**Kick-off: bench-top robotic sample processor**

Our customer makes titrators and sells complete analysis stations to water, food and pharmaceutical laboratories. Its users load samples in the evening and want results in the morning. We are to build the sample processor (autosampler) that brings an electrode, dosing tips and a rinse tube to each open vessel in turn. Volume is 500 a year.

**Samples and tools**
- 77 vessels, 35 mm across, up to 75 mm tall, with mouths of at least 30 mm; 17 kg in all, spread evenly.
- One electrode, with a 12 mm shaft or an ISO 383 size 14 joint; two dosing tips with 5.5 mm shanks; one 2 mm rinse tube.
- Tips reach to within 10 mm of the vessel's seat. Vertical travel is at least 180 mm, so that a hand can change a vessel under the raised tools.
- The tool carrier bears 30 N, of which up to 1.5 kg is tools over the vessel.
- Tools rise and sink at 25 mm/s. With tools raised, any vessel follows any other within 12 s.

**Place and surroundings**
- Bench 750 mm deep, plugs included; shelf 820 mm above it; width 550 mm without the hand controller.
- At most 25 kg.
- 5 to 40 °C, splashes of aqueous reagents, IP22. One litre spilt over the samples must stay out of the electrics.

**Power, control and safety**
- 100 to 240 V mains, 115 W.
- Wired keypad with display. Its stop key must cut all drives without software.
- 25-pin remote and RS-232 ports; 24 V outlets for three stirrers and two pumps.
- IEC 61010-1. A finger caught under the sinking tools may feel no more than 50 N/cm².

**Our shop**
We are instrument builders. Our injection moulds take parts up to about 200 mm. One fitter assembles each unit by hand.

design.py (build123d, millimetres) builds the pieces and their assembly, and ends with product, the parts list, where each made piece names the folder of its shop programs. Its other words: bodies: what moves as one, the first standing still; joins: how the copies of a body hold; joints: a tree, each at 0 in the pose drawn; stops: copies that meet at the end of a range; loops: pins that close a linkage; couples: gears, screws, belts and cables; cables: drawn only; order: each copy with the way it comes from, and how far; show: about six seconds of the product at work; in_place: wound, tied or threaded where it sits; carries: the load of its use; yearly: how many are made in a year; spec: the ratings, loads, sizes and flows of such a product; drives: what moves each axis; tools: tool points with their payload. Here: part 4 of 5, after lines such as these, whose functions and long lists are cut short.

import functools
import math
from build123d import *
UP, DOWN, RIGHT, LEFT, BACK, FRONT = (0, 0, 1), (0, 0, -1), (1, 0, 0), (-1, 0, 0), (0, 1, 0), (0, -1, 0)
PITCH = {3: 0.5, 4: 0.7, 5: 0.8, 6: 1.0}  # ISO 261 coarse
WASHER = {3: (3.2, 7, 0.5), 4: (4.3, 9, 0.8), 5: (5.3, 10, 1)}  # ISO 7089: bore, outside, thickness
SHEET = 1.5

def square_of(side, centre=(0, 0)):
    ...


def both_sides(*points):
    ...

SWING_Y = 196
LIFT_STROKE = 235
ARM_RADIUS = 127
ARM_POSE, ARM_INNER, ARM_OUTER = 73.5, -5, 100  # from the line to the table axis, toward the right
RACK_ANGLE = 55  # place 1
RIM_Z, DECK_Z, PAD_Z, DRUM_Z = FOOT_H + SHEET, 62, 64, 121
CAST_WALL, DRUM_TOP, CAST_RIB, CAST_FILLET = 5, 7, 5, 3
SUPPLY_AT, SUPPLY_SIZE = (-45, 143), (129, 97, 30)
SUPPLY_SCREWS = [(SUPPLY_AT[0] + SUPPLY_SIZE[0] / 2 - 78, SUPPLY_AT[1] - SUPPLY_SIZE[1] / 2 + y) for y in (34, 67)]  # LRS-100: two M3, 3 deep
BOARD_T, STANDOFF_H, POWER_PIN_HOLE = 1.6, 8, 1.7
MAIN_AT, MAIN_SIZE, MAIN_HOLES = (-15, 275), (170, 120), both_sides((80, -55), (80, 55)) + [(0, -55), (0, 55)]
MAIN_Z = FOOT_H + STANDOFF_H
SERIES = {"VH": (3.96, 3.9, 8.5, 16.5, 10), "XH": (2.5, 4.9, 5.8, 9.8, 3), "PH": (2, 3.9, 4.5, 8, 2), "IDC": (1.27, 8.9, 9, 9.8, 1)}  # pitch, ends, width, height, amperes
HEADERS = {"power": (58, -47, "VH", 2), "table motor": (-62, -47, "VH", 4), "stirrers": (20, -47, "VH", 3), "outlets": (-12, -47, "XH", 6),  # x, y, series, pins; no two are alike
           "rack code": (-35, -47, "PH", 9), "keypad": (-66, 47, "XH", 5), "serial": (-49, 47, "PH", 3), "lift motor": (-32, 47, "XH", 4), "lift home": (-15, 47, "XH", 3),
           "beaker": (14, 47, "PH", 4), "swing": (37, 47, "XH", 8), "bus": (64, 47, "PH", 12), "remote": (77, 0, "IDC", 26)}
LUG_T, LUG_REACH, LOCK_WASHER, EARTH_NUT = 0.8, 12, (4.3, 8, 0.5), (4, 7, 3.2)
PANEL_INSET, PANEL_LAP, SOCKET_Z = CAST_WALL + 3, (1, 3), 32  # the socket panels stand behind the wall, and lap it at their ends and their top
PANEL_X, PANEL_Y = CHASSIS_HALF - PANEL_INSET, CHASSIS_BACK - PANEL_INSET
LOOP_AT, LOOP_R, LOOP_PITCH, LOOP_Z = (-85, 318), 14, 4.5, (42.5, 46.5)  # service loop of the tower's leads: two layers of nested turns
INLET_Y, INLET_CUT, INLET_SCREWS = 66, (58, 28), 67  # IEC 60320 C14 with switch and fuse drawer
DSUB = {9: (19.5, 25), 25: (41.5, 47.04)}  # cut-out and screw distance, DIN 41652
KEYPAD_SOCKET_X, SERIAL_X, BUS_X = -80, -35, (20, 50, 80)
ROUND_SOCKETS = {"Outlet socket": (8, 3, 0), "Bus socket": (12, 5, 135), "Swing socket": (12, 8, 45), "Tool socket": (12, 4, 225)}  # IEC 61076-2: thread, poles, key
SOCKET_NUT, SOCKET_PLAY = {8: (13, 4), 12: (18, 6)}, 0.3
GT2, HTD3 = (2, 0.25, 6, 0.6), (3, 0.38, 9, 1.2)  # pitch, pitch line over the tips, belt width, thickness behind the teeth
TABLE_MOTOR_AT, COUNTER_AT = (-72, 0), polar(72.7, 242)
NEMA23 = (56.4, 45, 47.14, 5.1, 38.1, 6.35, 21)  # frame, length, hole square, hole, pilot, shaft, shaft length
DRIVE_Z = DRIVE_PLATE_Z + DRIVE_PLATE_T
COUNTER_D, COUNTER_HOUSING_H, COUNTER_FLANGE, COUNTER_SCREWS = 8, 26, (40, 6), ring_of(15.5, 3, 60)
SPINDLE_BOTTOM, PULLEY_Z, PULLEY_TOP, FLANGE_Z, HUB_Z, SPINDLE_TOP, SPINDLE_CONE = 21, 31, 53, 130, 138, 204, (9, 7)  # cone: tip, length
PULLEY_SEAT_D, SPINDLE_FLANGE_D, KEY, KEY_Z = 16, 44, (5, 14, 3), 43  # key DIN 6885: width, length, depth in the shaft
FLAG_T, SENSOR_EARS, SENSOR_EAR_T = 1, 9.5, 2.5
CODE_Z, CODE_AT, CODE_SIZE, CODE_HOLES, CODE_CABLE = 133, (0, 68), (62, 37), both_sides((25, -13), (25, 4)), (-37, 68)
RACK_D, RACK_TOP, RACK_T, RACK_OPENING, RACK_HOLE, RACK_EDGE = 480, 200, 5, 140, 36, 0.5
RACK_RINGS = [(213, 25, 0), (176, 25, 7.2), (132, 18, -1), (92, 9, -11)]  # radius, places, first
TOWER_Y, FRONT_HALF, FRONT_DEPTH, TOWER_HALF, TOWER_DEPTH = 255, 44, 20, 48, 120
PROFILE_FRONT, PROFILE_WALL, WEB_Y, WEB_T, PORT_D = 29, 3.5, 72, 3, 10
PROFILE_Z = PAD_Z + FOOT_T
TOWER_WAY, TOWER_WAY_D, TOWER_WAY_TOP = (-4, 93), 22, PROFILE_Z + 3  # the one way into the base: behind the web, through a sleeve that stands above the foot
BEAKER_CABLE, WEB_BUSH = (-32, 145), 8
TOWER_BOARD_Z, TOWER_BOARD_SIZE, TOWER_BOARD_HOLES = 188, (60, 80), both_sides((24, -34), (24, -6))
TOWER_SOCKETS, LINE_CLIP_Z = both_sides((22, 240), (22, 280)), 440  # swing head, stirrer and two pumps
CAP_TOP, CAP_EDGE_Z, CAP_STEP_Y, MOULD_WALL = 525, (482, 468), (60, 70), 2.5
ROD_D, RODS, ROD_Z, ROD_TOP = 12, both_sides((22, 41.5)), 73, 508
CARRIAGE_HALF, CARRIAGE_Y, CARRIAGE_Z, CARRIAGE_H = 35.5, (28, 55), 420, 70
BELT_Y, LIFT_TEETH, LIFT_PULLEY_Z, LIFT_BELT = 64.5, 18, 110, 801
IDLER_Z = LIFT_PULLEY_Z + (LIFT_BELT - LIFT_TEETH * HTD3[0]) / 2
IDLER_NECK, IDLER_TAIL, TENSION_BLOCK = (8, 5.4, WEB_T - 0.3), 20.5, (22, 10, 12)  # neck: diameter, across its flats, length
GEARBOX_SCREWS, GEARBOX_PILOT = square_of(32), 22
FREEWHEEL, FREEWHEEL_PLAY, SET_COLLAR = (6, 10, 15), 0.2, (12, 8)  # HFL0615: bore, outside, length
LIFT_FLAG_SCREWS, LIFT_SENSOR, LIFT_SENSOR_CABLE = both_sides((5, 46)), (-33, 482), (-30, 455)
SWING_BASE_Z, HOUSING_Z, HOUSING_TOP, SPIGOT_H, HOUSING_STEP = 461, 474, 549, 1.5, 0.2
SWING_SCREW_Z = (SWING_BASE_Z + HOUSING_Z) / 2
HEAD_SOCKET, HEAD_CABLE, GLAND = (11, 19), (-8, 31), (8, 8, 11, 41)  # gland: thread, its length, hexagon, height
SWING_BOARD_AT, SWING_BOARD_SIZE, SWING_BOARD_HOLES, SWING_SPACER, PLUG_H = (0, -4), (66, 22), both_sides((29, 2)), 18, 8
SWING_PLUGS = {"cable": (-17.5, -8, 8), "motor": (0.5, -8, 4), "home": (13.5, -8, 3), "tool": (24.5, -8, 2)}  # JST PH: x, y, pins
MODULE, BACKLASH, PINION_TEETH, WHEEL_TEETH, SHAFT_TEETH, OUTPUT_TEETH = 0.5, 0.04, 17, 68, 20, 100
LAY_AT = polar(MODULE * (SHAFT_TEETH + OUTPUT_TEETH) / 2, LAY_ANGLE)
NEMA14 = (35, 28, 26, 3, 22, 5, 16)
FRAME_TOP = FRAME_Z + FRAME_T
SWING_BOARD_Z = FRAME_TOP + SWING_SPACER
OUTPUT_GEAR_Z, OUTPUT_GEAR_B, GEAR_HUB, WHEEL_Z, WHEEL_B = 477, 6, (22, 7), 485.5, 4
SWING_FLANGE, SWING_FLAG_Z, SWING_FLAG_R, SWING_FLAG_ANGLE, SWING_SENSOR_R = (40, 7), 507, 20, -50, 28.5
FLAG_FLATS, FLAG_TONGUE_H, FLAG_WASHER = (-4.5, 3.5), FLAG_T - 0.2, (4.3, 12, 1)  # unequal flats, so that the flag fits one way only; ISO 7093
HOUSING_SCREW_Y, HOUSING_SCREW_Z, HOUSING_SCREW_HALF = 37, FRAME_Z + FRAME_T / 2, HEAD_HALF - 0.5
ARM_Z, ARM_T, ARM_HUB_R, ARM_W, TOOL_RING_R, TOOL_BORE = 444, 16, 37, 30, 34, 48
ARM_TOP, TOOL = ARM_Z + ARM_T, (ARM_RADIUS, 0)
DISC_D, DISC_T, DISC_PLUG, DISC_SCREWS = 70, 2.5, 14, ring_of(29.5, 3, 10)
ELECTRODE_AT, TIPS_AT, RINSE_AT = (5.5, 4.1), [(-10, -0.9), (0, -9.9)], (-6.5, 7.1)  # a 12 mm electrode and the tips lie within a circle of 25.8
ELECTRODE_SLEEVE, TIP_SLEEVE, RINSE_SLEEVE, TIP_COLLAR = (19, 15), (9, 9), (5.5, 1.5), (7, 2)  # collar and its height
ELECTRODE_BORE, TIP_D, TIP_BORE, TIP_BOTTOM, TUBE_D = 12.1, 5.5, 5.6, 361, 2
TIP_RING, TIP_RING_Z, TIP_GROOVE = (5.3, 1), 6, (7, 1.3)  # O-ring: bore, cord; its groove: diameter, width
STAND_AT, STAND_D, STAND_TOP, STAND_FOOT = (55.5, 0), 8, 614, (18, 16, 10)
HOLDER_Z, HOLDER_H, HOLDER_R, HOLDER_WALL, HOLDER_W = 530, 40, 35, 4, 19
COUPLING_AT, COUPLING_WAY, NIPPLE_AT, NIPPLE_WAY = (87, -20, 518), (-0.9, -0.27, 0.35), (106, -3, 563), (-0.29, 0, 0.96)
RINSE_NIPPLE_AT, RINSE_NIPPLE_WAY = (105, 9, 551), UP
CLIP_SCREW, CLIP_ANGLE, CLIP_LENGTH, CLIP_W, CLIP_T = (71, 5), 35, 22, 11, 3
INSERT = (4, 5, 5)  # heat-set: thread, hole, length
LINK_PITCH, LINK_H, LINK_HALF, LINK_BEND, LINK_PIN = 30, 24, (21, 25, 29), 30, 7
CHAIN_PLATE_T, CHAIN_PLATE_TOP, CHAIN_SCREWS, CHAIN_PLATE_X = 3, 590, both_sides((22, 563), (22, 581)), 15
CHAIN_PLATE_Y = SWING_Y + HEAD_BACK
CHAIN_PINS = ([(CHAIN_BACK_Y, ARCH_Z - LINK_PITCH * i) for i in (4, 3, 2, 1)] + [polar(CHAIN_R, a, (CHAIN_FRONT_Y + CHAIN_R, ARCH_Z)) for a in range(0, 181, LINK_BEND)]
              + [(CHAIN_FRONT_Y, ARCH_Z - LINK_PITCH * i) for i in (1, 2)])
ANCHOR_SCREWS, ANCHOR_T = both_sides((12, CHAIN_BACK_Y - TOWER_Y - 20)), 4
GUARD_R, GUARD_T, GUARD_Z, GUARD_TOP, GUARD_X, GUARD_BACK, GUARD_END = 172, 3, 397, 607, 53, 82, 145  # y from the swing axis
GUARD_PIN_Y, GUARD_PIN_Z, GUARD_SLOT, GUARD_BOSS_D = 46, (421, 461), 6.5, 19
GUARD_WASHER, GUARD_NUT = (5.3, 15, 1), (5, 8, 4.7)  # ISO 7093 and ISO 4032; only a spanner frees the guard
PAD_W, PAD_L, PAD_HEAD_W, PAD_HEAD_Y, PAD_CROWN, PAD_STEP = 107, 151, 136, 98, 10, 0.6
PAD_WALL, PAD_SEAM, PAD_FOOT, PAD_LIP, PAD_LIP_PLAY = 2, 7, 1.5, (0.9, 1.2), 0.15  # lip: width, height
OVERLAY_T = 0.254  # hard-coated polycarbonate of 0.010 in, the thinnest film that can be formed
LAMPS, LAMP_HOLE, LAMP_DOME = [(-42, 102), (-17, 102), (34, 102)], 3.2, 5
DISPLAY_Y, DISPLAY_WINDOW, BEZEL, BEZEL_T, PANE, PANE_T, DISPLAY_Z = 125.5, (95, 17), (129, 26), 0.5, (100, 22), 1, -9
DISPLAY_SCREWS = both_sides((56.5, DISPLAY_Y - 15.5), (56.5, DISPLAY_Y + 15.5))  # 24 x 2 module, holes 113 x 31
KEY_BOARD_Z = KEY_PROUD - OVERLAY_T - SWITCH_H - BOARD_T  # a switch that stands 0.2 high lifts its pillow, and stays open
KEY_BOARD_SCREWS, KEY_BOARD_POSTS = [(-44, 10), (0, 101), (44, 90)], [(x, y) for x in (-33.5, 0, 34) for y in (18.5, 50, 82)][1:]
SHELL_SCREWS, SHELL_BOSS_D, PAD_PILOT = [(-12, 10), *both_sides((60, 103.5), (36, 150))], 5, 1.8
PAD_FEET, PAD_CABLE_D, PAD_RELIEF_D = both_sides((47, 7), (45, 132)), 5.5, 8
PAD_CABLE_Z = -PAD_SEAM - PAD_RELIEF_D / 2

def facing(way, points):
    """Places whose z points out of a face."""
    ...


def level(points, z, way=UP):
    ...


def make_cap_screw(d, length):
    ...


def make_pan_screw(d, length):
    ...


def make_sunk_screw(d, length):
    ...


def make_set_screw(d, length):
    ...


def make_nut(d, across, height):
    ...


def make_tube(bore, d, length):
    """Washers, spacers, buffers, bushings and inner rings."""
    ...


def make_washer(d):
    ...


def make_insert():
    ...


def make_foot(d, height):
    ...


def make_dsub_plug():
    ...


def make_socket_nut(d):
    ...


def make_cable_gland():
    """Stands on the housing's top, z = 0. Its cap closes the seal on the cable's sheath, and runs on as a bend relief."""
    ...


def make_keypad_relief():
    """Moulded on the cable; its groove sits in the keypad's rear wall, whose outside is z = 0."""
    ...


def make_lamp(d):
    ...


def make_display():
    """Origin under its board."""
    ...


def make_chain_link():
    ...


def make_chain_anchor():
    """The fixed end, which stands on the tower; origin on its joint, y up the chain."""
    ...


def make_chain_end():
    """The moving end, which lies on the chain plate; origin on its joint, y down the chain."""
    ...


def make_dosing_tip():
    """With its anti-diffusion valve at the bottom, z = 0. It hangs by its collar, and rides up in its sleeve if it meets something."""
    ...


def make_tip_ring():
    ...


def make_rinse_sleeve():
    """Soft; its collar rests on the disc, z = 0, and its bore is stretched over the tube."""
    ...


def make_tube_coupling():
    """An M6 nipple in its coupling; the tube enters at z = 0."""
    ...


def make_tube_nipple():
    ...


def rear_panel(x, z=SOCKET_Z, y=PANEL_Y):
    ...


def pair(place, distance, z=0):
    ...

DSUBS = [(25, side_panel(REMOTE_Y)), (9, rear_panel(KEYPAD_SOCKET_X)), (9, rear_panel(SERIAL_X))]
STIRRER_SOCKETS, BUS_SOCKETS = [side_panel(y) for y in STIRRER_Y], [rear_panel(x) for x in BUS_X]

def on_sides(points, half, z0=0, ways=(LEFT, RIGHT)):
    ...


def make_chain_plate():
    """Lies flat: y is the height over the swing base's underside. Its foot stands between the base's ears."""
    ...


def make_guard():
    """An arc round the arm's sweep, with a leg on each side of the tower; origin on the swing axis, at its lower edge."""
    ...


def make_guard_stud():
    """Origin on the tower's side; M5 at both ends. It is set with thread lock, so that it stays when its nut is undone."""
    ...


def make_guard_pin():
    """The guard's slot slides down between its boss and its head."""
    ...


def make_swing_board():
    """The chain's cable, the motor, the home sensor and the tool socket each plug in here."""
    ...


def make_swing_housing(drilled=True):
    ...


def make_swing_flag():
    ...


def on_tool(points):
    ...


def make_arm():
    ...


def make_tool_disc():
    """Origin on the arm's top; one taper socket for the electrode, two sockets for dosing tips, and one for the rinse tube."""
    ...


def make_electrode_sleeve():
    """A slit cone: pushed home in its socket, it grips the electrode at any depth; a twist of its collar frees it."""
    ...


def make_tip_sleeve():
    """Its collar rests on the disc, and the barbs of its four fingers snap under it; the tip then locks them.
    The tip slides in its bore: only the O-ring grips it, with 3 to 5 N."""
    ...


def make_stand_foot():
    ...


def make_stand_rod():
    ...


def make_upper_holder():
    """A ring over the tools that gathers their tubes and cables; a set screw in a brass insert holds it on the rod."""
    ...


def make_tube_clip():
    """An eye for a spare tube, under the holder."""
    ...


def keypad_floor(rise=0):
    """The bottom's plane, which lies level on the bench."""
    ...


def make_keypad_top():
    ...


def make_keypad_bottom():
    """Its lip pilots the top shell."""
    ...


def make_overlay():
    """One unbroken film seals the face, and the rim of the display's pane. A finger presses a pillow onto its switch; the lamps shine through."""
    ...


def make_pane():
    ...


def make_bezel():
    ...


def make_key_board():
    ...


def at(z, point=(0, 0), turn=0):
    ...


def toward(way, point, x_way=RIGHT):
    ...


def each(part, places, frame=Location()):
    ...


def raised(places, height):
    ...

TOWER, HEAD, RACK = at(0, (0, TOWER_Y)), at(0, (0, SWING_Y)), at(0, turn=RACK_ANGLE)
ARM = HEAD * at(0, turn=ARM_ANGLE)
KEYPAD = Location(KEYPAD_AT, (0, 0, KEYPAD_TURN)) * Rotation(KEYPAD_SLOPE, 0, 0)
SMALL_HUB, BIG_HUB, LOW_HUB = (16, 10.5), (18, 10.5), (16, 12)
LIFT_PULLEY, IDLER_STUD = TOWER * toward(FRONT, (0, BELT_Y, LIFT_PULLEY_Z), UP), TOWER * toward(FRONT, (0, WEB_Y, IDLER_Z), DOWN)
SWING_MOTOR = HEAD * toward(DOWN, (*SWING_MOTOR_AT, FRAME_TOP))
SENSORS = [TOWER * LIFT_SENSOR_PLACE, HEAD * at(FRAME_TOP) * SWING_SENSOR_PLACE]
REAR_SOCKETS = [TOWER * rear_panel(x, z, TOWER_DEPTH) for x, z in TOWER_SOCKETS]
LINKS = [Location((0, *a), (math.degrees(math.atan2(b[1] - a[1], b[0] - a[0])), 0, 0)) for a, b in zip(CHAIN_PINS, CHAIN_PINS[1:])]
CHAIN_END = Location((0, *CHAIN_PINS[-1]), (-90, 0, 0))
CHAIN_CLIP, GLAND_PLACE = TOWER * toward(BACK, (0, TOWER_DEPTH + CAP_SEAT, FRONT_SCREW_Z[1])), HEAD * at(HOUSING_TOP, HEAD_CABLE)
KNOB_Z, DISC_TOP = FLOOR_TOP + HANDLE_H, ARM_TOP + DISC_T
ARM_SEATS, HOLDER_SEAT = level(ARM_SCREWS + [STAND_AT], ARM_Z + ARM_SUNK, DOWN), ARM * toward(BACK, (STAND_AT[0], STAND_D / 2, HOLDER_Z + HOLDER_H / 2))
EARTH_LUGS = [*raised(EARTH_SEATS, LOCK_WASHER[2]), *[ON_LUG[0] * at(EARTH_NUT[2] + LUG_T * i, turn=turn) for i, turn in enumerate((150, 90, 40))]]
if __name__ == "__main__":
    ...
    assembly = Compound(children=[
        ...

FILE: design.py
        ARM * at(SWING_FLAG_Z, turn=SWING_FLAG_ANGLE) * make_swing_flag(),  # Swing flag-1
        HEAD * at(SWING_FLAG_Z + FLAG_T) * make_tube(*FLAG_WASHER),  # Swing flag washer-1
        HEAD * at(SWING_FLAG_Z + FLAG_T + FLAG_WASHER[2]) * make_cap_screw(4, 8),  # Swing flag screw, thread lock-1
        *each(make_tube(3.2, 6, SWING_SPACER), level(SWING_BOARD_HOLES, FRAME_TOP), HEAD),  # Swing board spacer
        HEAD * at(SWING_BOARD_Z) * make_swing_board(),  # Swing board-1
        *each(make_pan_screw(3, 25), level(SWING_BOARD_HOLES, SWING_BOARD_Z + BOARD_T), HEAD),  # Swing board screw
        HEAD * at(HOUSING_Z) * make_swing_housing(),  # Swing housing-1
        *each(make_sunk_screw(3, 8), on_sides([(HOUSING_SCREW_Y, HOUSING_SCREW_Z)], HOUSING_SCREW_HALF), HEAD),  # Housing screw
        GLAND_PLACE * make_cable_gland(),  # Cable gland-1
        GLAND_PLACE * at(-MOULD_WALL - SOCKET_NUT[8][1]) * make_socket_nut(8),  # Cable gland nut-1
        rear_panel(0, SWING_BASE_Z, CHAIN_PLATE_Y) * make_chain_plate(),  # Chain plate-1
        *each(make_pan_screw(4, 10), pair(rear_panel(0, SWING_SCREW_Z, CHAIN_PLATE_Y), 2 * CHAIN_PLATE_X, CHAIN_PLATE_T)),  # Chain plate screw
        CHAIN_END * make_chain_end(),  # Chain end-1
        *each(make_pan_screw(3, 8), facing(FRONT, [(x, CHAIN_PLATE_Y - ANCHOR_T, z) for x, z in CHAIN_SCREWS])),  # Chain end screw
        LINKS[0] * make_chain_anchor(),  # Chain anchor-1
        *each(make_pan_screw(4, 30), level(ANCHOR_SCREWS, CAP_TOP + ANCHOR_T), TOWER),  # Chain anchor screw
        *each(make_chain_link(), LINKS),  # Chain link

        ARM * at(ARM_Z) * make_arm(),  # Arm-1
        *each(make_washer(4), ARM_SEATS, ARM),  # Arm washer
        *each(make_cap_screw(4, 12), raised(ARM_SEATS[:-1], WASHER[4][2]), ARM),  # Arm screw, thread lock
        ARM * at(ARM_TOP, TOOL) * make_tool_disc(),  # Tool disc-1
        *each(make_sunk_screw(3, 16), level(on_tool(DISC_SCREWS), DISC_TOP), ARM),  # Tool disc screw
        *each(make_electrode_sleeve(), level(on_tool([ELECTRODE_AT]), DISC_TOP), ARM),  # Electrode sleeve
        *each(make_tip_sleeve(), level(on_tool(TIPS_AT), DISC_TOP), ARM),  # Tip sleeve
        *each(make_tip_ring(), level(on_tool(TIPS_AT), DISC_TOP + TIP_RING_Z), ARM),  # Tip ring
        *each(make_rinse_sleeve(), level(on_tool([RINSE_AT]), DISC_TOP), ARM),  # Rinse sleeve
        *each(make_dosing_tip(), level(on_tool(TIPS_AT), TIP_BOTTOM), ARM),  # Dosing tip
        *each(make_tube_coupling(), facing(COUPLING_WAY, [COUPLING_AT]), ARM),  # Tube coupling
        *each(make_tube_nipple(), facing(NIPPLE_WAY, [NIPPLE_AT]) + facing(RINSE_NIPPLE_WAY, [RINSE_NIPPLE_AT]), ARM),  # Tube nipple
        ARM * at(ARM_TOP, STAND_AT) * make_stand_foot(),  # Stand foot-1
        ARM * at(ARM_TOP + 3, STAND_AT) * make_stand_rod(),  # Stand rod-1
        *each(make_cap_screw(4, 25), raised(ARM_SEATS[-1:], WASHER[4][2]), ARM),  # Stand screw, thread lock
        ARM * at(HOLDER_Z) * make_upper_holder(),  # Upper holder-1
        HOLDER_SEAT * at(INSERT[2] + 0.15) * make_insert(),  # Holder insert-1
        HOLDER_SEAT * at(5) * make_set_screw(4, 5),  # Holder set screw-1
        ARM * toward(BACK, (CLIP_SCREW[0], HOLDER_W / 2, HOLDER_Z + CLIP_SCREW[1])) * at(0, turn=CLIP_ANGLE) * make_tube_clip(),  # Tube clip-1
        ARM * toward(FRONT, (CLIP_SCREW[0], 2.5 - HOLDER_W / 2, HOLDER_Z + CLIP_SCREW[1])) * make_cap_screw(3, 20),  # Tube clip screw-1

        HEAD * at(GUARD_Z) * make_guard(),  # Guard-1
        *each(make_guard_pin(), on_sides([(GUARD_PIN_Y, GUARD_PIN_Z[0])], TOWER_HALF), TOWER),  # Guard pin
        *each(make_guard_stud(), on_sides([(GUARD_PIN_Y, GUARD_PIN_Z[1])], TOWER_HALF), TOWER),  # Guard stud
        *each(make_tube(*GUARD_WASHER), on_sides([(GUARD_PIN_Y, GUARD_PIN_Z[1])], GUARD_X + GUARD_T), TOWER),  # Guard washer
        *each(make_nut(*GUARD_NUT), on_sides([(GUARD_PIN_Y, GUARD_PIN_Z[1])], GUARD_X + GUARD_T + GUARD_WASHER[2]), TOWER),  # Guard nut

        KEYPAD * make_keypad_bottom(),  # Keypad bottom shell-1
        KEYPAD * toward(BACK, (0, PAD_L + PAD_CROWN, PAD_CABLE_Z)) * make_keypad_relief(),  # Keypad cable relief-1
        KEYPAD * make_keypad_top(),  # Keypad top shell-1
        *each(make_pan_screw(2.2, 6.5), level(SHELL_SCREWS, -PAD_SEAM - PAD_WALL, DOWN), KEYPAD),  # Keypad shell screw
        KEYPAD * at(KEY_BOARD_Z) * make_key_board(),  # Keypad board-1
        KEYPAD * at(DISPLAY_Z, (0, DISPLAY_Y)) * make_display(),  # Display-1
        *each(make_pan_screw(2.2, 6.5), level(KEY_BOARD_SCREWS, KEY_BOARD_Z + BOARD_T) + level(DISPLAY_SCREWS, DISPLAY_Z + BOARD_T), KEYPAD),  # Keypad board screw
        KEYPAD * at(-OVERLAY_T - PANE_T, (0, DISPLAY_Y)) * make_pane(),  # Display pane-1
        KEYPAD * at(-OVERLAY_T) * make_overlay(),  # Keypad overlay-1
        KEYPAD * at(0, (0, DISPLAY_Y)) * make_bezel(),  # Display bezel-1

        *each(make_lamp(3), level(LAMPS, KEY_BOARD_Z + BOARD_T), KEYPAD),  # Status lamp
        *each(make_foot(8, PAD_FOOT), [Location(keypad_floor()) * at(0, point) for point in PAD_FEET], KEYPAD),  # Keypad foot
        rear_panel(KEYPAD_SOCKET_X) * make_dsub_plug(),  # Keypad plug-1
    ])


# ======== Product

def made(name, material, finish, **more):
    return {name: {"folder": name.lower().replace(" ", "_").replace("-", "_"), "material": material, "finish": finish, **more}}


def bought(what, *names, **more):
    return {name: {"bought": what, **more} for name in names}


def thread(d, start, end, male=False, pitch=None):
    return {"male": male, "d": d, "pitch": pitch or PITCH[d], "from": list(start), "to": list(end)}


def threads_down(points, d, depth, z=0):
    return [thread(d, (x, y, z), (x, y, z - depth)) for x, y in points]


def hub_thread(hub, bore):
    return [thread(3, (hub[0] / 2, 0, hub[1] - 3), (bore / 2, 0, hub[1] - 3))]


HEADER_NAMES = [f"{name.capitalize()} header" for name in HEADERS]
COUNT = {
    "Chain link": len(LINKS), "Rack floor screw": 9, "Keypad shell screw": 5, **dict.fromkeys(("Keypad board screw", "Drive washer"), 7),
    **dict.fromkeys(("Main standoff", "Main board screw", "Rack post", "Rack plate screw", "Cheek screw, thread lock"), 6),
    **dict.fromkeys(("Cover screw", "Rubber foot", "Rubber foot screw", "Arm washer", "Code board spacer", "Code board screw", "Tower bolt", "Foot screw", "Head plate screw",
                     "Tower standoff", "Tower board screw", "Ball bushing", "Gearmotor screw, thread lock", "Swing motor screw, thread lock", "Blanking plug", "Ledge pin",
                     "Swing base screw, thread lock", "Chain end screw", "Keypad foot", "Table motor screw", "Table motor lock nut"), 4),
    **dict.fromkeys(("Pan clamp", "Pan screw", "Retainer screw", "Drive plate washer", "Drive plate screw, thread lock", "Platter screw, thread lock", "Code magnet", "Frame post",
                     "Frame screw", "Arm screw, thread lock", "Tool disc screw", "Status lamp", "Bus socket", "Drive screw, thread lock", "Plug cover washer", "Plug cover screw"), 3),
    **dict.fromkeys(("Swing board spacer", "Swing board screw", "Sensor cable bush", "Supply washer", "Supply screw", "Inlet nut", "Inlet screw", "Magnet bar screw", "Jack screw, thread lock",
                     "Tower dowel", "Front cover screw", "Infrared receiver", "Guide rod", "Guide rod screw", "Stop tube", "Belt clamp screw, thread lock",
                     "Lift flag screw, thread lock", "Housing screw", "Chain plate screw", "Chain anchor screw", "Tip sleeve", "Tip ring", "Dosing tip", "Tube nipple",
                     "Spindle bearing inner ring", "Countershaft bearing inner ring", "Swing bearing inner ring", "Layshaft bearing inner ring", "Swing bearing outer ring",
                     "Layshaft bearing outer ring"), 2),
}


def some(name, *numbers):
    return [f"{name}-{i}" for i in numbers or range(1, COUNT.get(name, 1) + 1)]


def every(*names):
    return [copy for name in names for copy in ([name] if name[0] == "@" or name.rpartition("-")[2].isdigit() else some(name))]


def put(way, travel, *names):
    return {"put": every(*names), "from": list(way), "travel": travel}


def one_by_one(way, travel, *names):
    return [put(way, travel, name) for name in names]


def first(name):
    return {"put": every(name)}


def group(name, *steps):
    return {"group": name, "steps": list(steps)}


def bearing(name, number, way, travel):
    return put(way, travel, f"{name} bearing outer ring-{number}", f"{name} bearing inner ring-{number}")


def joined(names, other, how):
    return [[copy, other, how] for copy in every(*names)]


def spot(frame, x, y, z):
    return [round(v, 2) for v in (frame * Location((x, y, z))).position]


def heading(frame, way):
    return [round(v, 4) for v in (frame * Location(way)).position - frame.position]


def hinge(name, on, point, axis=UP, **more):
    return {"name": name, "type": "hinge", "on": on, "moves": name, "at": list(point), "axis": list(axis), **more}


def cable(d, finish, *stops):
    return {"d": d, "finish": finish, "through": [[body, list(point), list(way)] for body, point, way in stops]}


def via(body, *stops, frame=Location()):
    return [(body, spot(frame, *point), heading(frame, way)) for point, way in stops]


def lead(header, d, *stops, finish="grey plastic"):
    """From a header of the main board."""
    x, y, series, _ = HEADERS[header]
    return cable(d, finish, *via("base", ((MAIN_AT[0] + x, MAIN_AT[1] + y, MAIN_Z + BOARD_T + SERIES[series][3]), UP), *stops))


def up_the_tower(x, y=0):
    """Straight up through the chassis and the tower's foot."""
    return [((TOWER_WAY[0] + x, TOWER_Y + TOWER_WAY[1] + y, z), UP) for z in (DECK_Z - CAST_WALL, PROFILE_Z - 3)]


def service_loop(lane, layer):
    """Out to the chassis' left wall, and back toward the tower's way."""
    (x, y), radius, z = LOOP_AT, LOOP_R + LOOP_PITCH * lane, LOOP_Z[layer]
    return [((x + 8, y - radius, z), LEFT), ((x, y - radius, z), LEFT), ((x - radius, y, z), BACK), ((x, y + radius, z), RIGHT), ((x + 25, y + radius, z), RIGHT)]


def onto_loop(header, lane):
    """From a header of the rear row, forward to its lane."""
    x, y, radius = MAIN_AT[0] + HEADERS[header][0], MAIN_AT[1] + HEADERS[header][1], LOOP_R + LOOP_PITCH * lane
    return [((x, y - 13, LOOP_Z[0]), FRONT), ((x - 15, LOOP_AT[1] - radius, LOOP_Z[0]), LEFT), *service_loop(lane, 0)]


def meander(z, *stops):
    return [((x, y, z), way) for x, y, way in stops]


def swing_plug(name, along=0):
    x, y, _ = SWING_PLUGS[name]
    return ((x + along, y, SWING_BOARD_Z + BOARD_T + PLUG_H), DOWN)


def beside_gearmotor(x, y):
    return [((x, TOWER_Y + y, 100), UP), ((x, TOWER_Y + y, 175), UP)]


def earth_wire(lug, *stops):
    """From the crimp of one lug."""
    return cable(2.4, "yellow plastic", *via("base", (spot(EARTH_LUGS[lug], LUG_REACH, 0, LUG_T), heading(EARTH_LUGS[lug], UP)), *stops))


def to_lug(lug):
    return (spot(EARTH_LUGS[lug], LUG_REACH, 0, LUG_T), heading(EARTH_LUGS[lug], DOWN))


def terminal(number):
    return ((SUPPLY_AT[0] + SUPPLY_SIZE[0] / 2, SUPPLY_AT[1] - 28.5 + 9.5 * number, RIM_Z + 12), LEFT)


def behind(place, depth, x=0):
    return (spot(place, x, 0, -depth), heading(place, UP))


ALU, STEEL, STAINLESS, BRASS = "aluminium 6061-T6", "steel DC01", "stainless steel 303", "brass C360"
LIGHT, ANODISED, TEAL, BLACK, CREAM = "#dfe3e2 paint", "black anodised", "#12929a plastic", "#17181a plastic", "#deddd2 plastic"
CHAIN = "energy chain, 58 wide, 30 mm pitch"
GEARMOTOR = "stepper gearmotor NEMA 17, 0.3 N m, 1.2 A, with self-locking worm gearbox 17:1 and hardened shaft 6 h6"
LINK_NAMES = [f"link {i + 1}" for i in range(len(LINKS))]
LINK_BENDS = [0] + [round(b.orientation.X - a.orientation.X) % 360 for a, b in zip(LINKS, LINKS[1:])]
RACK_WAY, ARM_WAY, PAD_UP, PAD_DOWN = heading(RACK, RIGHT), heading(ARM, RIGHT), heading(KEYPAD, UP), heading(KEYPAD, DOWN)
TIP_TOP = DISC_TOP + TIP_SLEEVE[1] + TIP_COLLAR[1]


def reach(radius):
    angle = math.acos((SWING_Y ** 2 + ARM_RADIUS ** 2 - radius ** 2) / (2 * SWING_Y * ARM_RADIUS))
    return math.degrees(angle) - ARM_POSE, math.degrees(math.atan2(SWING_Y - ARM_RADIUS * math.cos(angle), ARM_RADIUS * math.sin(angle)))


def visit(ring, place, seconds):
    """Brings a place under the tool, lowers the tips to just above it, and lifts them."""
    radius, count, start = RACK_RINGS[ring]
    swing, bearing_angle = reach(radius)
    return [{"move": {"table": round(bearing_angle - RACK_ANGLE - start + place * 360 / count, 1), "swing": round(swing, 1)}, "seconds": seconds},
            {"move": {"lift": RACK_TOP - TIP_BOTTOM + 5}, "seconds": 1.1}, {"move": {"lift": 0}, "seconds": 0.9}]


product = {
    "name": "Robotic sample processor",
    "yearly": 500,
    "pieces": {
        **made("Chassis", "aluminium A356", LIGHT), **made("Bottom cover", "galvanised steel DX51D", "zinc steel"), **made("Stirrer rail", ALU, ANODISED),
        **made("Plug cover", "ABS", CREAM), **made("Drip pan", "ABS", "#d8d5ca plastic"), **made("Pan clamp", ALU, "aluminium"),
        **made("Main board", "FR4", "green"), **made("Code board", "FR4", "green"),
        **made("Bearing spacer", ALU, "aluminium"), **made("Bearing retainer", "stainless steel 304", "stainless steel"),
        **made("Spindle", STAINLESS, "stainless steel", threads=[thread(PULLEY_SEAT_D, (0, 0, SPINDLE_BOTTOM - DRUM_Z), (0, 0, PULLEY_Z + 2 - DRUM_Z), True, 1)]),
        **made("Preload sleeve", ALU, "aluminium"), **made("Drive plate", "galvanised steel DX51D", "zinc steel"),
        **made("Countershaft housing", ALU, "aluminium"), **made("Countershaft", STAINLESS, "stainless steel"), **made("Platter", ALU, "aluminium"),
        **made("Driving pin", STAINLESS, "stainless steel"),
        **made("Rack floor", "ABS", CREAM), **made("Rack plate", "PVC", "#66747f plastic"), **made("Rack post", "PVC", "#ecece4 plastic"),
        **made("Rack handle", "PVC", "#2ba6ac plastic"),
        **made("Rack knob", "acetal (POM)", BLACK), **made("Magnet bar", "PVC", "grey plastic"),
        **made("Tower foot", ALU, ANODISED), **made("Tower head plate", ALU, "aluminium"),
        **made("Tower profile", "aluminium 6063-T6", LIGHT,
               threads=[thread(5, (side * TOWER_HALF, GUARD_PIN_Y, z - PROFILE_Z), (side * (TOWER_HALF - 7), GUARD_PIN_Y, z - PROFILE_Z)) for side in (-1, 1) for z in GUARD_PIN_Z]),
        **made("Tower front cover", STEEL, LIGHT), **made("Lower rear panel", STEEL, LIGHT), **made("Upper rear panel", STEEL, LIGHT), **made("Tower cap", "ABS", TEAL),
        **made("Tower board", "FR4", "green"),
        **made("Stop tube", ALU, "aluminium"), **made("Carriage", ALU, "aluminium"), **made("Belt clamp", ALU, "aluminium"),
        **made("Lift flag", "stainless steel 304", "stainless steel"), **made("Tension block", ALU, "aluminium"),
        **made("Idler stud", STAINLESS, "stainless steel", threads=[thread(5, (0, 0, -IDLER_NECK[2] - 2), (0, 0, -IDLER_TAIL), True)]),
        **made("Right cheek", "aluminium 5052-H32", ANODISED), **made("Left cheek", "aluminium 5052-H32", ANODISED),
        **made("Swing base", ALU, ANODISED), **made("Frame post", ALU, "aluminium"), **made("Gear frame", ALU, "aluminium"),
        **made("Motor pinion", BRASS, "brass"), **made("Layshaft", STAINLESS, "stainless steel"), **made("Layshaft wheel", BRASS, "brass"), **made("Output gear", BRASS, "brass"),
        **made("Swing shaft", STAINLESS, "stainless steel"), **made("Flag sleeve", ALU, "aluminium"), **made("Swing flag", "stainless steel 304", "stainless steel"),
        **made("Swing housing", "ABS", TEAL), **made("Swing board", "FR4", "green"), **made("Chain plate", STEEL, "black paint"),
        **made("Arm", "PVC", BLACK), **made("Tool disc", "PP", "#f0f2ee plastic"), **made("Electrode sleeve", "PP", "#dfe6e2 plastic"), **made("Tip sleeve", "PP", "#dfe6e2 plastic"),
        **made("Stand foot", ALU, "aluminium"), **made("Stand rod", STAINLESS, "stainless steel"), **made("Upper holder", "PP", "#2c2e31 plastic"),
        **made("Tube clip", "stainless steel 304", "stainless steel"),
        **made("Guard", "acrylic", "#00805a clear plastic"),
        **made("Guard pin", ALU, ANODISED, threads=[thread(5, (0, 0, 0), (0, 0, -6), True)]), **made("Guard stud", ALU, ANODISED,
               threads=[thread(5, (0, 0, 0), (0, 0, -6), True), thread(5, (0, 0, GUARD_X - TOWER_HALF), (0, 0, GUARD_X - TOWER_HALF + 10), True)]),
        **made("Keypad bottom shell", "ABS", "#cfd2d3 plastic"), **made("Keypad top shell", "ABS", "#cfd2d3 plastic"), **made("Keypad board", "FR4", "green"),
        **made("Keypad overlay", "PC", "#17707a plastic", flexible=True), **made("Display bezel", "PET", BLACK), **made("Display pane", "acrylic", "clear"),

        **bought("ISO7045 M3x5", "Supply screw", finish="stainless steel"),
        **bought("ISO7045 M3x6", "Main board screw", "Inlet screw", "Socket screw", "Sensor screw", "Tower board screw", "Lift flag screw, thread lock", "Plug cover screw",
                 finish="stainless steel"),
        **bought("ISO7045 M3x12", "Cable clamp screw", finish="stainless steel"), **bought("ISO7045 M3x25", "Swing board screw", finish="stainless steel"),
        **bought("ISO7045 M3x8", "Retainer screw", "Front cover screw", "Rear panel screw", "Chain end screw", finish="stainless steel"),
        **bought("ISO7045 M3x10", "Tower cap screw", finish="stainless steel"), **bought("ISO7045 M3x20", "Code board screw", finish="stainless steel"),
        **bought("ISO7045 M4x10", "Cover screw", "Tower earth screw", "Gearmotor screw, thread lock", "Chain plate screw", finish="stainless steel"),
        **bought("ISO7045 M4x8", "Earth screw"),
        **bought("ISO7045 M4x16", "Rubber foot screw", finish="stainless steel"), **bought("ISO7045 M4x30", "Chain anchor screw", finish="stainless steel"),
        **bought("ISO4762 M3x8", "Swing motor screw, thread lock"), **bought("ISO4762 M3x20", "Tube clip screw", finish="stainless steel"), **bought("ISO4762 M3x35", "Frame screw"),
        **bought("ISO4762 M4x8", "Swing flag screw, thread lock"), **bought("ISO4762 M4x10", "Drive screw, thread lock"),
        **bought("ISO4762 M4x16", "Table motor screw"), **bought("ISO10511 M4", "Table motor lock nut"),
        **bought("ISO4762 M4x12", "Cheek screw, thread lock", "Arm screw, thread lock", finish="stainless steel"),
        **bought("ISO4762 M4x25", "Belt clamp screw, thread lock", "Jack screw, thread lock", "Stand screw, thread lock", finish="stainless steel"),
        **bought("ISO4762 M5x12", "Drive plate screw, thread lock"), **bought("ISO4762 M5x16", "Guide rod screw"), **bought("ISO4762 M5x20", "Foot screw", "Head plate screw"),
        **bought("ISO4762 M6x25", "Tower bolt"),
        **bought("ISO10642 M3x6", "Magnet bar screw", finish="stainless steel"), **bought("ISO10642 M3x8", "Housing screw", finish="stainless steel"),
        **bought("ISO10642 M3x16", "Tool disc screw", finish="stainless steel"),
        **bought("ISO10642 M4x12", "Platter screw, thread lock", "Swing base screw, thread lock", finish="stainless steel"),
        **bought("ISO10642 M4x16", "Rack plate screw", "Rack floor screw", finish="stainless steel"),
        **bought("ISO10642 M4x25", "Pan screw", finish="stainless steel"),
        **bought("ISO7089 M3", "Plug cover washer", "Supply washer"), **bought("ISO7089 M4", "Drive washer", "Arm washer"),
        **bought("ISO7089 M5", "Drive plate washer", "Idler washer"), **bought("large washer ISO 7093, 4.3 x 12 x 1", "Swing flag washer", material="stainless steel 304", finish="steel"),
        **bought("serrated lock washer DIN 6798 A 4.3", "Earth lock washer", material="spring steel", finish="zinc steel"),
        **bought("coiled spring pin ISO 8750, 4 x 20", "Gear spring pin", material="spring steel", finish="blackened steel"),
        **bought("CLINCH M3", "Inlet nut", "Rear panel nut"), **bought("INSERT M4x5", "Holder insert"),
        **bought("ISO4026 M3x4", "Pulley set screw, thread lock"), **bought("ISO4026 M4x5", "Holder set screw"), **bought("ISO4026 M4x8", "Rail screw"),
        **bought("TAPPING 2.2x6.5", "Keypad shell screw", "Keypad board screw"), **bought("ROD M6x25", "Knob stud, thread lock"), **bought("STUD M4x15", "Earth stud"),
        **bought("STANDOFF M3x8", "Main standoff"), **bought("STANDOFF M3x8", "Tower standoff", finish=LIGHT),
        **bought("ISO4032 M4", "Earth nut"), **bought("ISO4032 M5", "Idler nut, thread lock"), **bought("ISO4035 M12x1", "Socket nut"),
        **bought("ISO4035 M8x1", "Outlet socket nut", "Cable gland nut"), **bought("ISO4035 M16x1", "Spindle nut, thread lock"),
        **bought("DIN6799 5", "Idler clip"), **bought("ORING 5.3x1", "Tip ring", material="rubber FKM"),
        **bought("ISO2338 4x8", "Ledge pin", finish="stainless steel"), **bought("ISO2338 4x12", "Arm dowel", finish="stainless steel"),
        **bought("ISO2338 5x14", "Tower dowel"), **bought("ISO2338 5x10", "Stop pin"), **bought("MAGNET 6x3", "Code magnet", "Index magnet"), **bought("FOOT 8x1.5", "Keypad foot"),
        **bought("rubber foot 18 x 10 with a steel bush, for M4", "Rubber foot", material="rubber NBR", finish="black rubber", grams=5),
        **bought("BEARING 6004", "Spindle bearing outer ring", "Spindle bearing inner ring"), **bought("BEARING 6901", "Swing bearing outer ring", "Swing bearing inner ring"),
        **bought("BEARING 684", "Layshaft bearing outer ring", "Layshaft bearing inner ring"),
        **bought("flanged ball bearing F688-2Z", "Countershaft bearing outer ring", "Countershaft bearing inner ring", material="bearing steel 100Cr6", finish="steel"),
        **bought("linear ball bushing LM12UU", "Ball bushing", material="bearing steel 100Cr6", finish="steel", grams=42),
        **bought("hardened ground shaft 12 h6 x 435, one end tapped M5", "Guide rod", material="hardened shaft steel", finish="chrome", threads=threads_down([(0, 0)], 5, -16)),
        **bought("wave spring washer 20 x 26, fitted 1 mm, free 1.8 mm", "Spindle wave washer", material="spring steel", finish="blackened steel", grams=1),
        **bought("stainless wave spring washer 12 x 15.4, fitted 1 mm, free 1.6 mm", "Swing wave washer", material="spring steel", finish="steel", grams=0.3),
        **bought("spacer ring 8 x 10 x 2.5", "Countershaft shim", material="stainless steel 304", finish="steel"),
        **bought("parallel key DIN 6885 A 5 x 5 x 14", "Parallel key", material="steel C45", finish="steel"),
        **bought("nylon spacer 3.2 x 6 x 12", "Code board spacer", material="PA6", finish="white plastic"),
        **bought("nylon spacer 3.2 x 6 x 18", "Swing board spacer", material="PA6", finish="white plastic"),
        **bought("rubber buffer ring 11.6 x 20 x 8", "Buffer", material="rubber NBR", finish="black rubber"),
        **bought("stepper motor NEMA 23, 0.55 N m, 1.5 A", "Table motor", finish="black paint", material="steel DC01", grams=400),
        **bought("stepper motor NEMA 23, 0.55 N m, 1.5 A", "Table motor rotor", finish="steel", material="steel C45", grams=120),
        **bought("stepper motor NEMA 14, 0.1 N m, 0.7 A", "Swing motor", finish="black paint", material="steel DC01", grams=110, threads=threads_down(square_of(NEMA14[2]), 3, 6)),
        **bought("stepper motor NEMA 14, 0.1 N m, 0.7 A", "Swing motor rotor", finish="steel", material="steel C45", grams=30),
        **bought(GEARMOTOR, "Lift gearmotor", finish="dark grey paint", material="aluminium A380", grams=560, threads=threads_down(GEARBOX_SCREWS, 4, 9)),
        **bought(GEARMOTOR, "Lift gearmotor shaft", finish="steel", material="hardened shaft steel", grams=55),
        **bought("drawn cup roller clutch with bearings HFL0615, 6 x 10 x 15, 1.76 N m", "Lift freewheel", material="bearing steel 100Cr6", finish="steel", grams=4),
        **bought("set collar 6 x 12 x 8, for M3", "Lift collar", material=STAINLESS, finish="steel", threads=hub_thread(SET_COLLAR, FREEWHEEL[0])),
        **bought("timing pulley GT2, 20 teeth, bore 6.35", "Motor pulley", material=ALU, finish="aluminium", threads=hub_thread(SMALL_HUB, NEMA23[5])),
        **bought("timing pulley GT2, 80 teeth, bore 8", "Large counter pulley", material=ALU, finish="aluminium", threads=hub_thread(BIG_HUB, COUNTER_D)),
        **bought("timing pulley HTD 3M, 18 teeth, bore 8", "Small counter pulley", material=ALU, finish="aluminium", threads=hub_thread(LOW_HUB, COUNTER_D)),
        **bought("timing pulley HTD 3M, 90 teeth, bore 16 with keyway", "Spindle pulley", material=ALU, finish="aluminium"),
        **bought("timing pulley HTD 3M, 18 teeth, bore 10 R6", "Lift pulley", material=ALU, finish="aluminium"),
        **bought("idler pulley HTD 3M, 18 teeth, with bearings, bore 6", "Idler pulley", material=ALU, finish="aluminium"),
        **bought("toothed belt GT2 x 6, 2 mm pitch, 254 long", "First table belt", material="rubber CR", finish="black rubber"),
        **bought("toothed belt HTD 3M x 9, 3 mm pitch, 324 long", "Second table belt", material="rubber CR", finish="black rubber"),
        **bought(f"toothed belt HTD 3M x 9, 3 mm pitch, {LIFT_BELT} long", "Lift belt", material="rubber CR", finish="black rubber"),
        **bought("fork light barrier 5 mm, 5 V, home switch", "Home sensor", material="PBT-GF30", finish=BLACK),
        **bought("enclosed power supply LRS-100-24, 100-240 V to 24 V 4.5 A, 108 W", "Power supply", material="aluminium 5052-H32", finish="aluminium", grams=340,
                 threads=threads_down([(x - SUPPLY_AT[0], y - SUPPLY_AT[1]) for x, y in SUPPLY_SCREWS], 3, -4)),
        **bought("mains inlet IEC C14 with two-pole switch and 2 A slow fuse, 250 V", "Mains inlet", material="PA6-GF30 V0", finish=BLACK, grams=45),
        **{name: bought(f"D-sub {kind}, {pins} pins", name, material="PBT-GF30", finish="steel", threads=threads_down(both_sides((DSUB[pins][1] / 2, 0)), 3, 5))[name]
           for name, kind, pins in (("Remote socket", "socket", 25), ("Nine-pin socket", "socket", 9), ("Serial port", "panel connector, male", 9))},
        **bought("D-sub plug, 9 pins, with hood", "Keypad plug", material="PVC", finish="grey plastic"),
        **{name: bought(f"round panel socket, {poles} pins, M{d} x 1", name, material=BRASS, finish="nickel", grams=0.75 * d, threads=[thread(d, (0, 0, 0), (0, 0, -13), True, 1)])[name]
           for name, (d, poles, _) in ROUND_SOCKETS.items()},
        **bought("round plug, 8 pins", "Swing head plug", material="PVC", finish="grey plastic"),
        **bought("cable gland M8 x 1 with bend protection, clamps 3 to 5 mm", "Cable gland", material="PA6", finish=BLACK,
                 threads=[thread(GLAND[0], (0, 0, 0), (0, 0, -GLAND[1]), True, 1)]),
        **bought("P-clip cable clamp for a 4 mm cable, M3", "Cable clamp", material="PA6", finish=BLACK),
        **bought("strain relief, moulded on the keypad's 5.5 mm cable", "Keypad cable relief", material="TPE", finish="#77797a plastic"),
        **bought("hose nipple 8 mm, for solvent cement", "Drain nipple", material="ABS", finish="white plastic"),
        **bought("grommet for a 10 mm hole in a 7 mm wall", "Chassis cable bush", material="rubber EPDM", finish="black rubber"),
        **bought("flanged cable sleeve for a 22 mm hole, 20 long", "Tower cable bush", material="rubber EPDM", finish="black rubber"),
        **bought("grommet for an 8 mm hole in a 3 mm wall", "Sensor cable bush", material="rubber EPDM", finish="black rubber"),
        **bought("blanking plug for a 6.6 mm hole in a 5 mm wall", "Blanking plug", material="rubber EPDM", finish="grey rubber"),
        **bought("light-tight rubber sleeve for a 5 mm LED", "Emitter shroud", material="rubber EPDM", finish="black rubber"),
        **bought("silicone sleeve with collar, for a 2 mm tube in a 4 mm hole", "Rinse sleeve", material="silicone", finish="#dfe6e2 plastic"),
        **bought("self-adhesive cable clip", "Line clip", material="PA6", finish=BLACK), **bought("ring terminal M4", "Earth lug", material="copper", finish="tin"),
        **{name: bought(f"{'IDC box' if series == 'IDC' else 'JST ' + series} header with plug, {pins} pins, {SERIES[series][4]} A", name, material="PA6", finish="white plastic")[name]
           for name, (_, _, series, pins) in zip(HEADER_NAMES, HEADERS.values())},
        **bought("infrared LED 5 mm, 940 nm", "Infrared emitter", material="PC", finish="#8a8468 plastic"),
        **bought("infrared phototransistor 5 mm, with daylight filter", "Infrared receiver", material="PC", finish="#15161c plastic"),
        **bought("green LED 3 mm", "Status lamp", material="PC", finish="#6fbf5a plastic"),
        **bought("LCD module, 2 x 24 characters, 5 V", "Display", material="glass", finish="#4d5530 plastic", grams=40),
        **bought(f"link of an {CHAIN}", "Chain link", material="PA6-GF30", finish="#24272c plastic"),
        **bought(f"fixed end bracket of an {CHAIN}", "Chain anchor", material="PA6-GF30", finish="#24272c plastic"),
        **bought(f"moving end bracket of an {CHAIN}", "Chain end", material="PA6-GF30", finish="#24272c plastic"),
        **bought("dosing tip with anti-diffusion valve and its 2 mm tube", "Dosing tip", material="PTFE", finish="#b9c7b4 plastic"),  # ETFE and FEP
        **bought("tubing nipple M6 with coupling", "Tube coupling", material="PTFE", finish="white plastic"),
        **bought("tubing nipple M6", "Tube nipple", material="PTFE", finish="white plastic"),
        **bought("large washer ISO 7093, 5.3 x 15 x 1", "Guard washer", material="stainless steel 304", finish="steel"),
        **bought("ISO4032 M5", "Guard nut", finish="stainless steel"),
    },
    "bodies": {
        "base": [],
        "table": every("Spindle", "Spindle bearing inner ring", "Spindle wave washer", "Preload sleeve", "Index magnet", "Parallel key", "Spindle pulley", "Spindle nut, thread lock",
                       "Platter", "Platter screw, thread lock", "Driving pin", "Knob stud, thread lock", "Rack floor", "Rack plate", "Rack post", "Rack plate screw",
                       "Rack floor screw", "Rack handle", "Rack knob", "Magnet bar", "Magnet bar screw", "Code magnet"),
        "countershaft": every("Countershaft", "Countershaft bearing inner ring", "Countershaft shim", "Large counter pulley", "Small counter pulley",
                              *some("Pulley set screw, thread lock", 2, 3)),
        "table rotor": every("Table motor rotor", "Motor pulley", "Pulley set screw, thread lock-1"),
        "lift": every("Carriage", "Ball bushing", "Belt clamp", "Belt clamp screw, thread lock", "Lift flag", "Lift flag screw, thread lock", "Right cheek", "Left cheek",
                      "Cheek screw, thread lock", "Ledge pin", "Swing base", "Swing base screw, thread lock", "Frame post", "Gear frame", "Frame screw", "Swing bearing outer ring",
                      "Layshaft bearing outer ring", "Swing motor", "Swing motor screw, thread lock", "Home sensor-2", *some("Sensor screw", 3, 4), "Swing housing",
                      "Housing screw", "Cable gland", "Cable gland nut", "Tool socket", "Socket nut-5", "Chain plate", "Chain plate screw", "Chain end", "Chain end screw",
                      "Swing board spacer", "Swing board", "Swing board screw"),
        "lift pulley": every("Lift gearmotor shaft", "Lift pulley", "Lift freewheel", "Lift collar", "Pulley set screw, thread lock-4"),
        "idler": every("Idler pulley"),
        "swing": every("Swing shaft", "Swing bearing inner ring", "Output gear", "Stop pin", "Gear spring pin", "Swing wave washer", "Flag sleeve", "Swing flag",
                       "Swing flag screw, thread lock", "Arm", "Arm washer", "Arm screw, thread lock", "Tool disc", "Tool disc screw", "Electrode sleeve", "Tip sleeve",
                       "Dosing tip", "Tube coupling", "Tube nipple", "Stand foot", "Stand rod", "Stand screw, thread lock", "Upper holder", "Holder insert", "Holder set screw",
                       "Tube clip", "Tube clip screw", "Swing flag washer", "Arm dowel", "Tip ring", "Rinse sleeve"),
        "layshaft": every("Layshaft", "Layshaft wheel", "Layshaft bearing inner ring"),
        "swing rotor": every("Swing motor rotor", "Motor pinion"),
        **{name: [copy] for name, copy in zip(LINK_NAMES, some("Chain link"))},
    },
    "joins": [
        *joined(["Main standoff", "Earth stud", "Inlet nut"], "Bottom cover-1", "press"), *joined(["Tower standoff"], "Tower front cover-1", "press"),  # self-clinching
        *joined(some("Rear panel nut", 1, 2), "Lower rear panel-1", "press"), *joined(some("Rear panel nut", 3, 4), "Upper rear panel-1", "press"),
        *joined(HEADER_NAMES, "Main board-1", "solder"),
        *joined(["Infrared emitter", "Infrared receiver"], "Tower board-1", "solder"), *joined(["Status lamp"], "Keypad board-1", "solder"),
        ["Spindle bearing inner ring-2", "Spindle-1", "press"], *joined(["Tower dowel"], "Chassis-1", "press"), ["Driving pin-1", "Platter-1", "press"],
        *joined(["Code magnet"], "Magnet bar-1", "glue"), ["Index magnet-1", "Platter-1", "glue"], ["Drain nipple-1", "Drip pan-1", "glue"],
        # Retaining compound holds the miniature bearings and the ball bushings, which a press fit would tighten
        *joined(some("Countershaft bearing outer ring", 1, 2), "Countershaft housing-1", "glue"), *joined(["Countershaft bearing inner ring"], "Countershaft-1", "glue"),
        *joined(["Ball bushing"], "Carriage-1", "glue"), ["Layshaft bearing outer ring-1", "Swing base-1", "glue"], ["Layshaft bearing outer ring-2", "Gear frame-1", "glue"],
        *[[f"Buffer-{i + 1}", f"Guide rod-{i % 2 + 1}", "press"] for i in range(4)],  # rubber rings, stretched over the rods
        ["Swing bearing outer ring-1", "Swing base-1", "press"], ["Swing bearing outer ring-2", "Gear frame-1", "press"], ["Layshaft wheel-1", "Layshaft-1", "press"],
        ["Motor pinion-1", "Swing motor rotor-1", "press"], *joined(["Stop pin", "Gear spring pin"], "Output gear-1", "press"), ["Gear spring pin-1", "Swing shaft-1", "press"],
        *joined(some("Ledge pin", 1, 2), "Left cheek-1", "press"), *joined(some("Ledge pin", 3, 4), "Right cheek-1", "press"), ["Arm dowel-1", "Swing shaft-1", "press"],
        *joined(["Tip sleeve"], "Tool disc-1", "snap"), *joined(["Electrode sleeve", "Rinse sleeve"], "Tool disc-1", "press"),
        *[[f"Tip ring-{i}", f"{name}-{i}", "press"] for i in (1, 2) for name in ("Tip sleeve", "Dosing tip")],  # the O-ring alone grips the tip
        ["Holder insert-1", "Upper holder-1", "press"],  # melted in; its knurl is left off
        *joined(["Chassis cable bush", "Blanking plug"], "Chassis-1", "snap"), *joined(["Sensor cable bush"], "Tower profile-1", "snap"),
        ["Tower cable bush-1", "Chassis-1", "press"], ["Tower cable bush-1", "Tower foot-1", "press"], ["Line clip-1", "Upper rear panel-1", "glue"],
        # The freewheel's sprung rollers wedge on the shaft while the head hangs in the belt, and let go when it doesn't
        ["Lift freewheel-1", "Lift pulley-1", "press"],
        ["Swing head plug-1", "Swing socket-1", "press"], ["Keypad plug-1", "Nine-pin socket-1", "press"],  # plugged in, and held by their contacts
        *joined(["Display pane", "Keypad overlay"], "Keypad top shell-1", "glue"), *joined(["Display pane", "Display bezel"], "Keypad overlay-1", "glue"),
        *joined(["Keypad foot"], "Keypad bottom shell-1", "glue"),
    ],
    "joints": [
        hinge("table", "base", (0, 0, DRUM_Z)), hinge("countershaft", "base", (*COUNTER_AT, DRIVE_Z)), hinge("table rotor", "base", (*TABLE_MOTOR_AT, DRIVE_Z)),
        # The controller keeps a lowest point for each tool and rack: with these long tips, 205 of the stroke
        {"name": "lift", "type": "slide", "on": "base", "moves": "lift", "at": [0, TOWER_Y + RODS[0][1], CARRIAGE_Z + CARRIAGE_H / 2], "axis": list(UP), "range": [-LIFT_STROKE, 0]},
        hinge("lift pulley", "base", spot(LIFT_PULLEY, 0, 0, 0), BACK, holds_by=["Lift gearmotor-1", "Lift gearmotor shaft-1"]),  # the worm locks itself
        hinge("idler", "base", (0, TOWER_Y + BELT_Y, IDLER_Z), BACK),
        hinge("swing", "lift", (0, SWING_Y, HOUSING_Z), range=[ARM_INNER - ARM_POSE, ARM_OUTER - ARM_POSE]),
        hinge("layshaft", "lift", spot(HEAD, *LAY_AT, WHEEL_Z)), hinge("swing rotor", "lift", spot(SWING_MOTOR, 0, 0, 0)),
        *[hinge(name, on, (0, *pin), RIGHT, limp=True, range=[-LINK_BEND - bend, 45 - bend]) for name, on, pin, bend in zip(LINK_NAMES, ["base"] + LINK_NAMES, CHAIN_PINS, LINK_BENDS)],
    ],
    "loops": [{"between": [LINK_NAMES[-1], "lift"], "at": [0, *CHAIN_PINS[-1]], "axis": list(RIGHT)}],
    "stops": [{"joint": "lift", "at": -LIFT_STROKE, "between": ["Ball bushing-1", "Buffer-1"]}, {"joint": "lift", "at": 0, "between": ["Ball bushing-3", "Buffer-3"]}],
    "couples": [
        {"follows": "countershaft", "drive": "table", "between": ["Small counter pulley-1", "Spindle pulley-1"], "belt": "Second table belt-1"},
        {"follows": "table rotor", "drive": "countershaft", "between": ["Motor pulley-1", "Large counter pulley-1"], "belt": "First table belt-1"},
        {"follows": "lift pulley", "drive": "lift", "ratio": -360 / (LIFT_TEETH * HTD3[0]), "between": ["Belt clamp-1", "Lift pulley-1"], "belt": "Lift belt-1"},
        {"follows": "idler", "drive": "lift pulley", "between": ["Idler pulley-1", "Lift pulley-1"], "belt": "Lift belt-1"},
        {"follows": "layshaft", "drive": "swing", "ratio": -OUTPUT_TEETH / SHAFT_TEETH, "between": ["Layshaft-1", "Output gear-1"]},
        {"follows": "swing rotor", "drive": "layshaft", "ratio": -WHEEL_TEETH / PINION_TEETH, "between": ["Motor pinion-1", "Layshaft wheel-1"]},
    ],
    "drives": [  # a stepper's torque follows its current, which a divider on the main board sets
        # 0.9 A gives 0.33 N m: 6 N m behind the belts; the first belt sets the rating
        {"joint": "table", "by": ["Table motor-1", "Table motor rotor-1"], "rated": 3, "peak": 6, "speed": 20},
        # 0.6 A gives 0.15 N m before the worm, which passes on a third: 100 N in the belt at rest, 70 N at full speed, upward only.
        # The freewheel passes no downward force at any current: the head sinks by its own 23 N (38 N with the payload), stays on what it meets, and lifts off it by hand.
        # After such a jam it comes home early, and the controller holds the series
        {"joint": "lift", "by": ["Lift gearmotor-1", "Lift gearmotor shaft-1"], "rated": 70, "peak": 100, "speed": 25},
        # 0.53 A gives 0.076 N m: 1.4 N m behind the gears
        {"joint": "swing", "by": ["Swing motor-1", "Swing motor rotor-1"], "rated": 0.8, "peak": 1.4, "speed": 55},
    ],
    "tools": [{"on": "Tool disc-1", "at": spot(ARM, *TOOL, ARM_TOP), "payload_kg": 1.5}],
    "carries": [{"on": ["Rack floor-1"], "newtons": 170}, {"on": ["Swing base-1"], "newtons": 30}],
    # Rails: mains 100-240 V, 2 A fuse, from the inlet to the supply; 24 V 4.5 A from the supply to the main board (header "power", 4 A fuse); 5 V 1 A from the main board's converter;
    # and switched 24 V, behind transistor Q1, for all drivers, outlets and bus sockets.
    # Table motor 0.9 A: driver U3, header "table motor". Lift motor 0.6 A: driver U4, header "lift motor". Swing motor 0.53 A: driver U5, header "swing", tower socket, chain cable.
    # Home sensors, 5 V: processor inputs on "lift home" and "swing". Table index and rack code: seven Hall switches on "rack code". Beaker sensor: tower board on "beaker".
    # The stop key has a core of its own in the keypad's cable. Pressed, or with the plug out, it clears latch U9, which opens Q1; no processor takes part. No brake coil and no fan.
    # Stirrers and pumps: current-limited low-side switches on "stirrers" and "outlets". Each bus socket has its own channel of I2C switch U10. Resettable fuses guard all three headers.
    # 5 V leaves the main board only through resettable fuses of 0.35 A: one each for the keypad, the swing head, the tower's sensors and the code board.
    # The chain's cable is clamped on the tower's cap and in the gland of the swing head, and plugs into the swing board, as do motor, home sensor and tool socket.
    # Every lead from the bottom cover to chassis or tower has a service loop: the cover comes 200 away with all plugged in, and the earth wires are the last to go taut.
    # Mains stays in the base; supply, chassis and tower each have an earth wire from the bottom cover's stud.
    "cables": [
        *[cable(2.4, colour, *via("base", ((PANEL_X - 30, INLET_Y + dy, SOCKET_Z), LEFT), terminal(number)))
          for number, dy, colour in ((0, -15, "brown plastic"), (1, -5, "blue plastic"))],
        earth_wire(0, ((PANEL_X - 30, INLET_Y + 10, SOCKET_Z), RIGHT)), earth_wire(3, terminal(2)),
        earth_wire(4, ((82, 116, 29), (0.9, 0.4, 0)), *meander(19, (102, 145, BACK), (102, 195, BACK), (87, 210, LEFT), (47, 210, LEFT), (32, 195, FRONT), (32, 150, FRONT),
                                                               (46, 136, RIGHT)), ((58, 138, 21), (0.9, 0, 0.4)), to_lug(1)),
        earth_wire(5, ((86, 150, 34), BACK), *meander(LOOP_Z[1], (84, 262, BACK), (60, 286, LEFT)), *service_loop(4, 1), ((-18, 349, LOOP_Z[1]), RIGHT), *up_the_tower(0),
                   ((-22, TOWER_Y + 93, 82), LEFT), *beside_gearmotor(-36, 90), to_lug(2)),
        lead("power", 2.2, ((47, 205, 44), FRONT), terminal(4), finish="black plastic"), lead("power", 2.2, ((39, 207, 45), FRONT), terminal(6), finish="red plastic"),
        lead("table motor", 4, ((-77, 215, 49), FRONT),
             *meander(46, (-62, 200, RIGHT), (-38, 200, RIGHT), (-23, 185, FRONT), (-38, 170, LEFT), (-90, 170, LEFT), (-105, 155, FRONT), (-105, 122, FRONT), (-88, 105, RIGHT)),
             ((-62, 82, 50), FRONT), ((-62, 68, 66), UP), ((-72, NEMA23[0] / 2, 96), FRONT)),
        lead("rack code", 4, ((-40, 218, 43), (0.7, -0.7, 0)),
             *meander(46, (-10, 180, FRONT), (-10, 165, FRONT), (-25, 150, LEFT), (-78, 150, LEFT), (-93, 135, FRONT), (-78, 120, RIGHT), (-55, 120, RIGHT), (-40, 105, FRONT)),
             ((*CODE_CABLE, 85), UP), ((*CODE_CABLE, DRUM_Z - 1), UP),
             ((CODE_AT[0] - 18, CODE_AT[1] - 4.5, CODE_Z - 2.2), RIGHT)),
        *[lead("stirrers", 3, ((25, 232 + 5 * i, 46), RIGHT), ((75, 222 + 6 * i, 44), (0.8, -0.6, 0)), behind(place, 13)) for i, place in enumerate(STIRRER_SOCKETS)],

        lead("remote", 1, ((85, 280, 38), RIGHT), behind(DSUBS[0][1], 11 + SHEET)), lead("keypad", 3.5, ((-81, 345, 38), BACK), behind(DSUBS[1][1], 11 + SHEET)),
        lead("serial", 3.5, ((-55, 345, 36), BACK), behind(DSUBS[2][1], 11 + SHEET)), *[lead("bus", 3, ((47, 345, 38), BACK), behind(place, 13)) for place in BUS_SOCKETS],
        lead("lift motor", 4, *onto_loop("lift motor", 4), ((-22, 349, 44), RIGHT), *up_the_tower(-4, 1), ((-18, TOWER_Y + 92, 83), (-0.9, -0.1, 0.4)), ((-28, TOWER_Y + 88, 100), UP),
             ((-28, TOWER_Y + 88, 135), UP), ((-11, TOWER_Y + 90, 160), RIGHT)),
        lead("lift home", 3, *onto_loop("lift home", 3), ((-18, 345, 44), RIGHT), *up_the_tower(-3, -3), ((-20, TOWER_Y + 86, 82), LEFT), *beside_gearmotor(-30, 82),
             ((-30, TOWER_Y + 88, 435), UP),
             ((LIFT_SENSOR_CABLE[0], TOWER_Y + WEB_Y + 1, LIFT_SENSOR_CABLE[1]), FRONT),
             ((LIFT_SENSOR[0], TOWER_Y + 62, 466), UP), (spot(SENSORS[0], 3.2, 0, 10), UP)),
        lead("swing", 4, *onto_loop("swing", 1), ((-20, 346, 43), (0.9, 0.3, 0)), *up_the_tower(-3, 5), ((-17, TOWER_Y + 98, 83), (-0.9, 0, 0.4)), *beside_gearmotor(-28, 98),
             ((-24, TOWER_Y + 88, 222), UP), behind(REAR_SOCKETS[0], 13)),
        *[lead("outlets", 2.5, ((-17 - 2 * i, 240, 40), (0.4, 0.9, 0.2)), ((-8 - 3 * i, 275, LOOP_Z[1]), BACK), ((-30, LOOP_AT[1] - LOOP_R - LOOP_PITCH * i, LOOP_Z[1]), LEFT),
               *service_loop(i, 1), ((-14, 341 + 4 * i, LOOP_Z[1]), RIGHT), *up_the_tower(4, -4 + 4 * i),
               ((10, TOWER_Y + 87 + 3 * i, 81), RIGHT), ((27, TOWER_Y + 81 + 3 * i, 81), RIGHT), ((36, TOWER_Y + 81 + 3 * i, 90), UP),
               *beside_gearmotor(36, 81 + 3 * i), ((TOWER_SOCKETS[i + 1][0], TOWER_Y + 84, TOWER_SOCKETS[i + 1][1] - 20), UP), behind(REAR_SOCKETS[i + 1], 13)) for i in range(3)],
        lead("beaker", 3.5, *onto_loop("beaker", 2), ((-18, 341, 43), RIGHT), *up_the_tower(-1, -7),  # ahead of the web it hangs in a drip loop
             *[((x, TOWER_Y + y, z), way) for (x, y, z), way in (
                 ((-17, 85, 83), LEFT), ((-27, 86, 83), LEFT), ((-39, 87, 95), UP), ((-39, 87, 133), UP), ((BEAKER_CABLE[0], WEB_Y + WEB_T, BEAKER_CABLE[1]), FRONT),
                 ((BEAKER_CABLE[0], WEB_Y - 2, BEAKER_CABLE[1]), FRONT), ((-34, 58, 132), DOWN), ((-33.4, 45, 118), FRONT), ((-33.4, 36, 118), FRONT),
                 ((-14, 12, 120), (0.9, -0.3, 0.3)), ((0, 5.5, 138), UP), ((0, 5.5, TOWER_BOARD_Z - 37), UP))]),
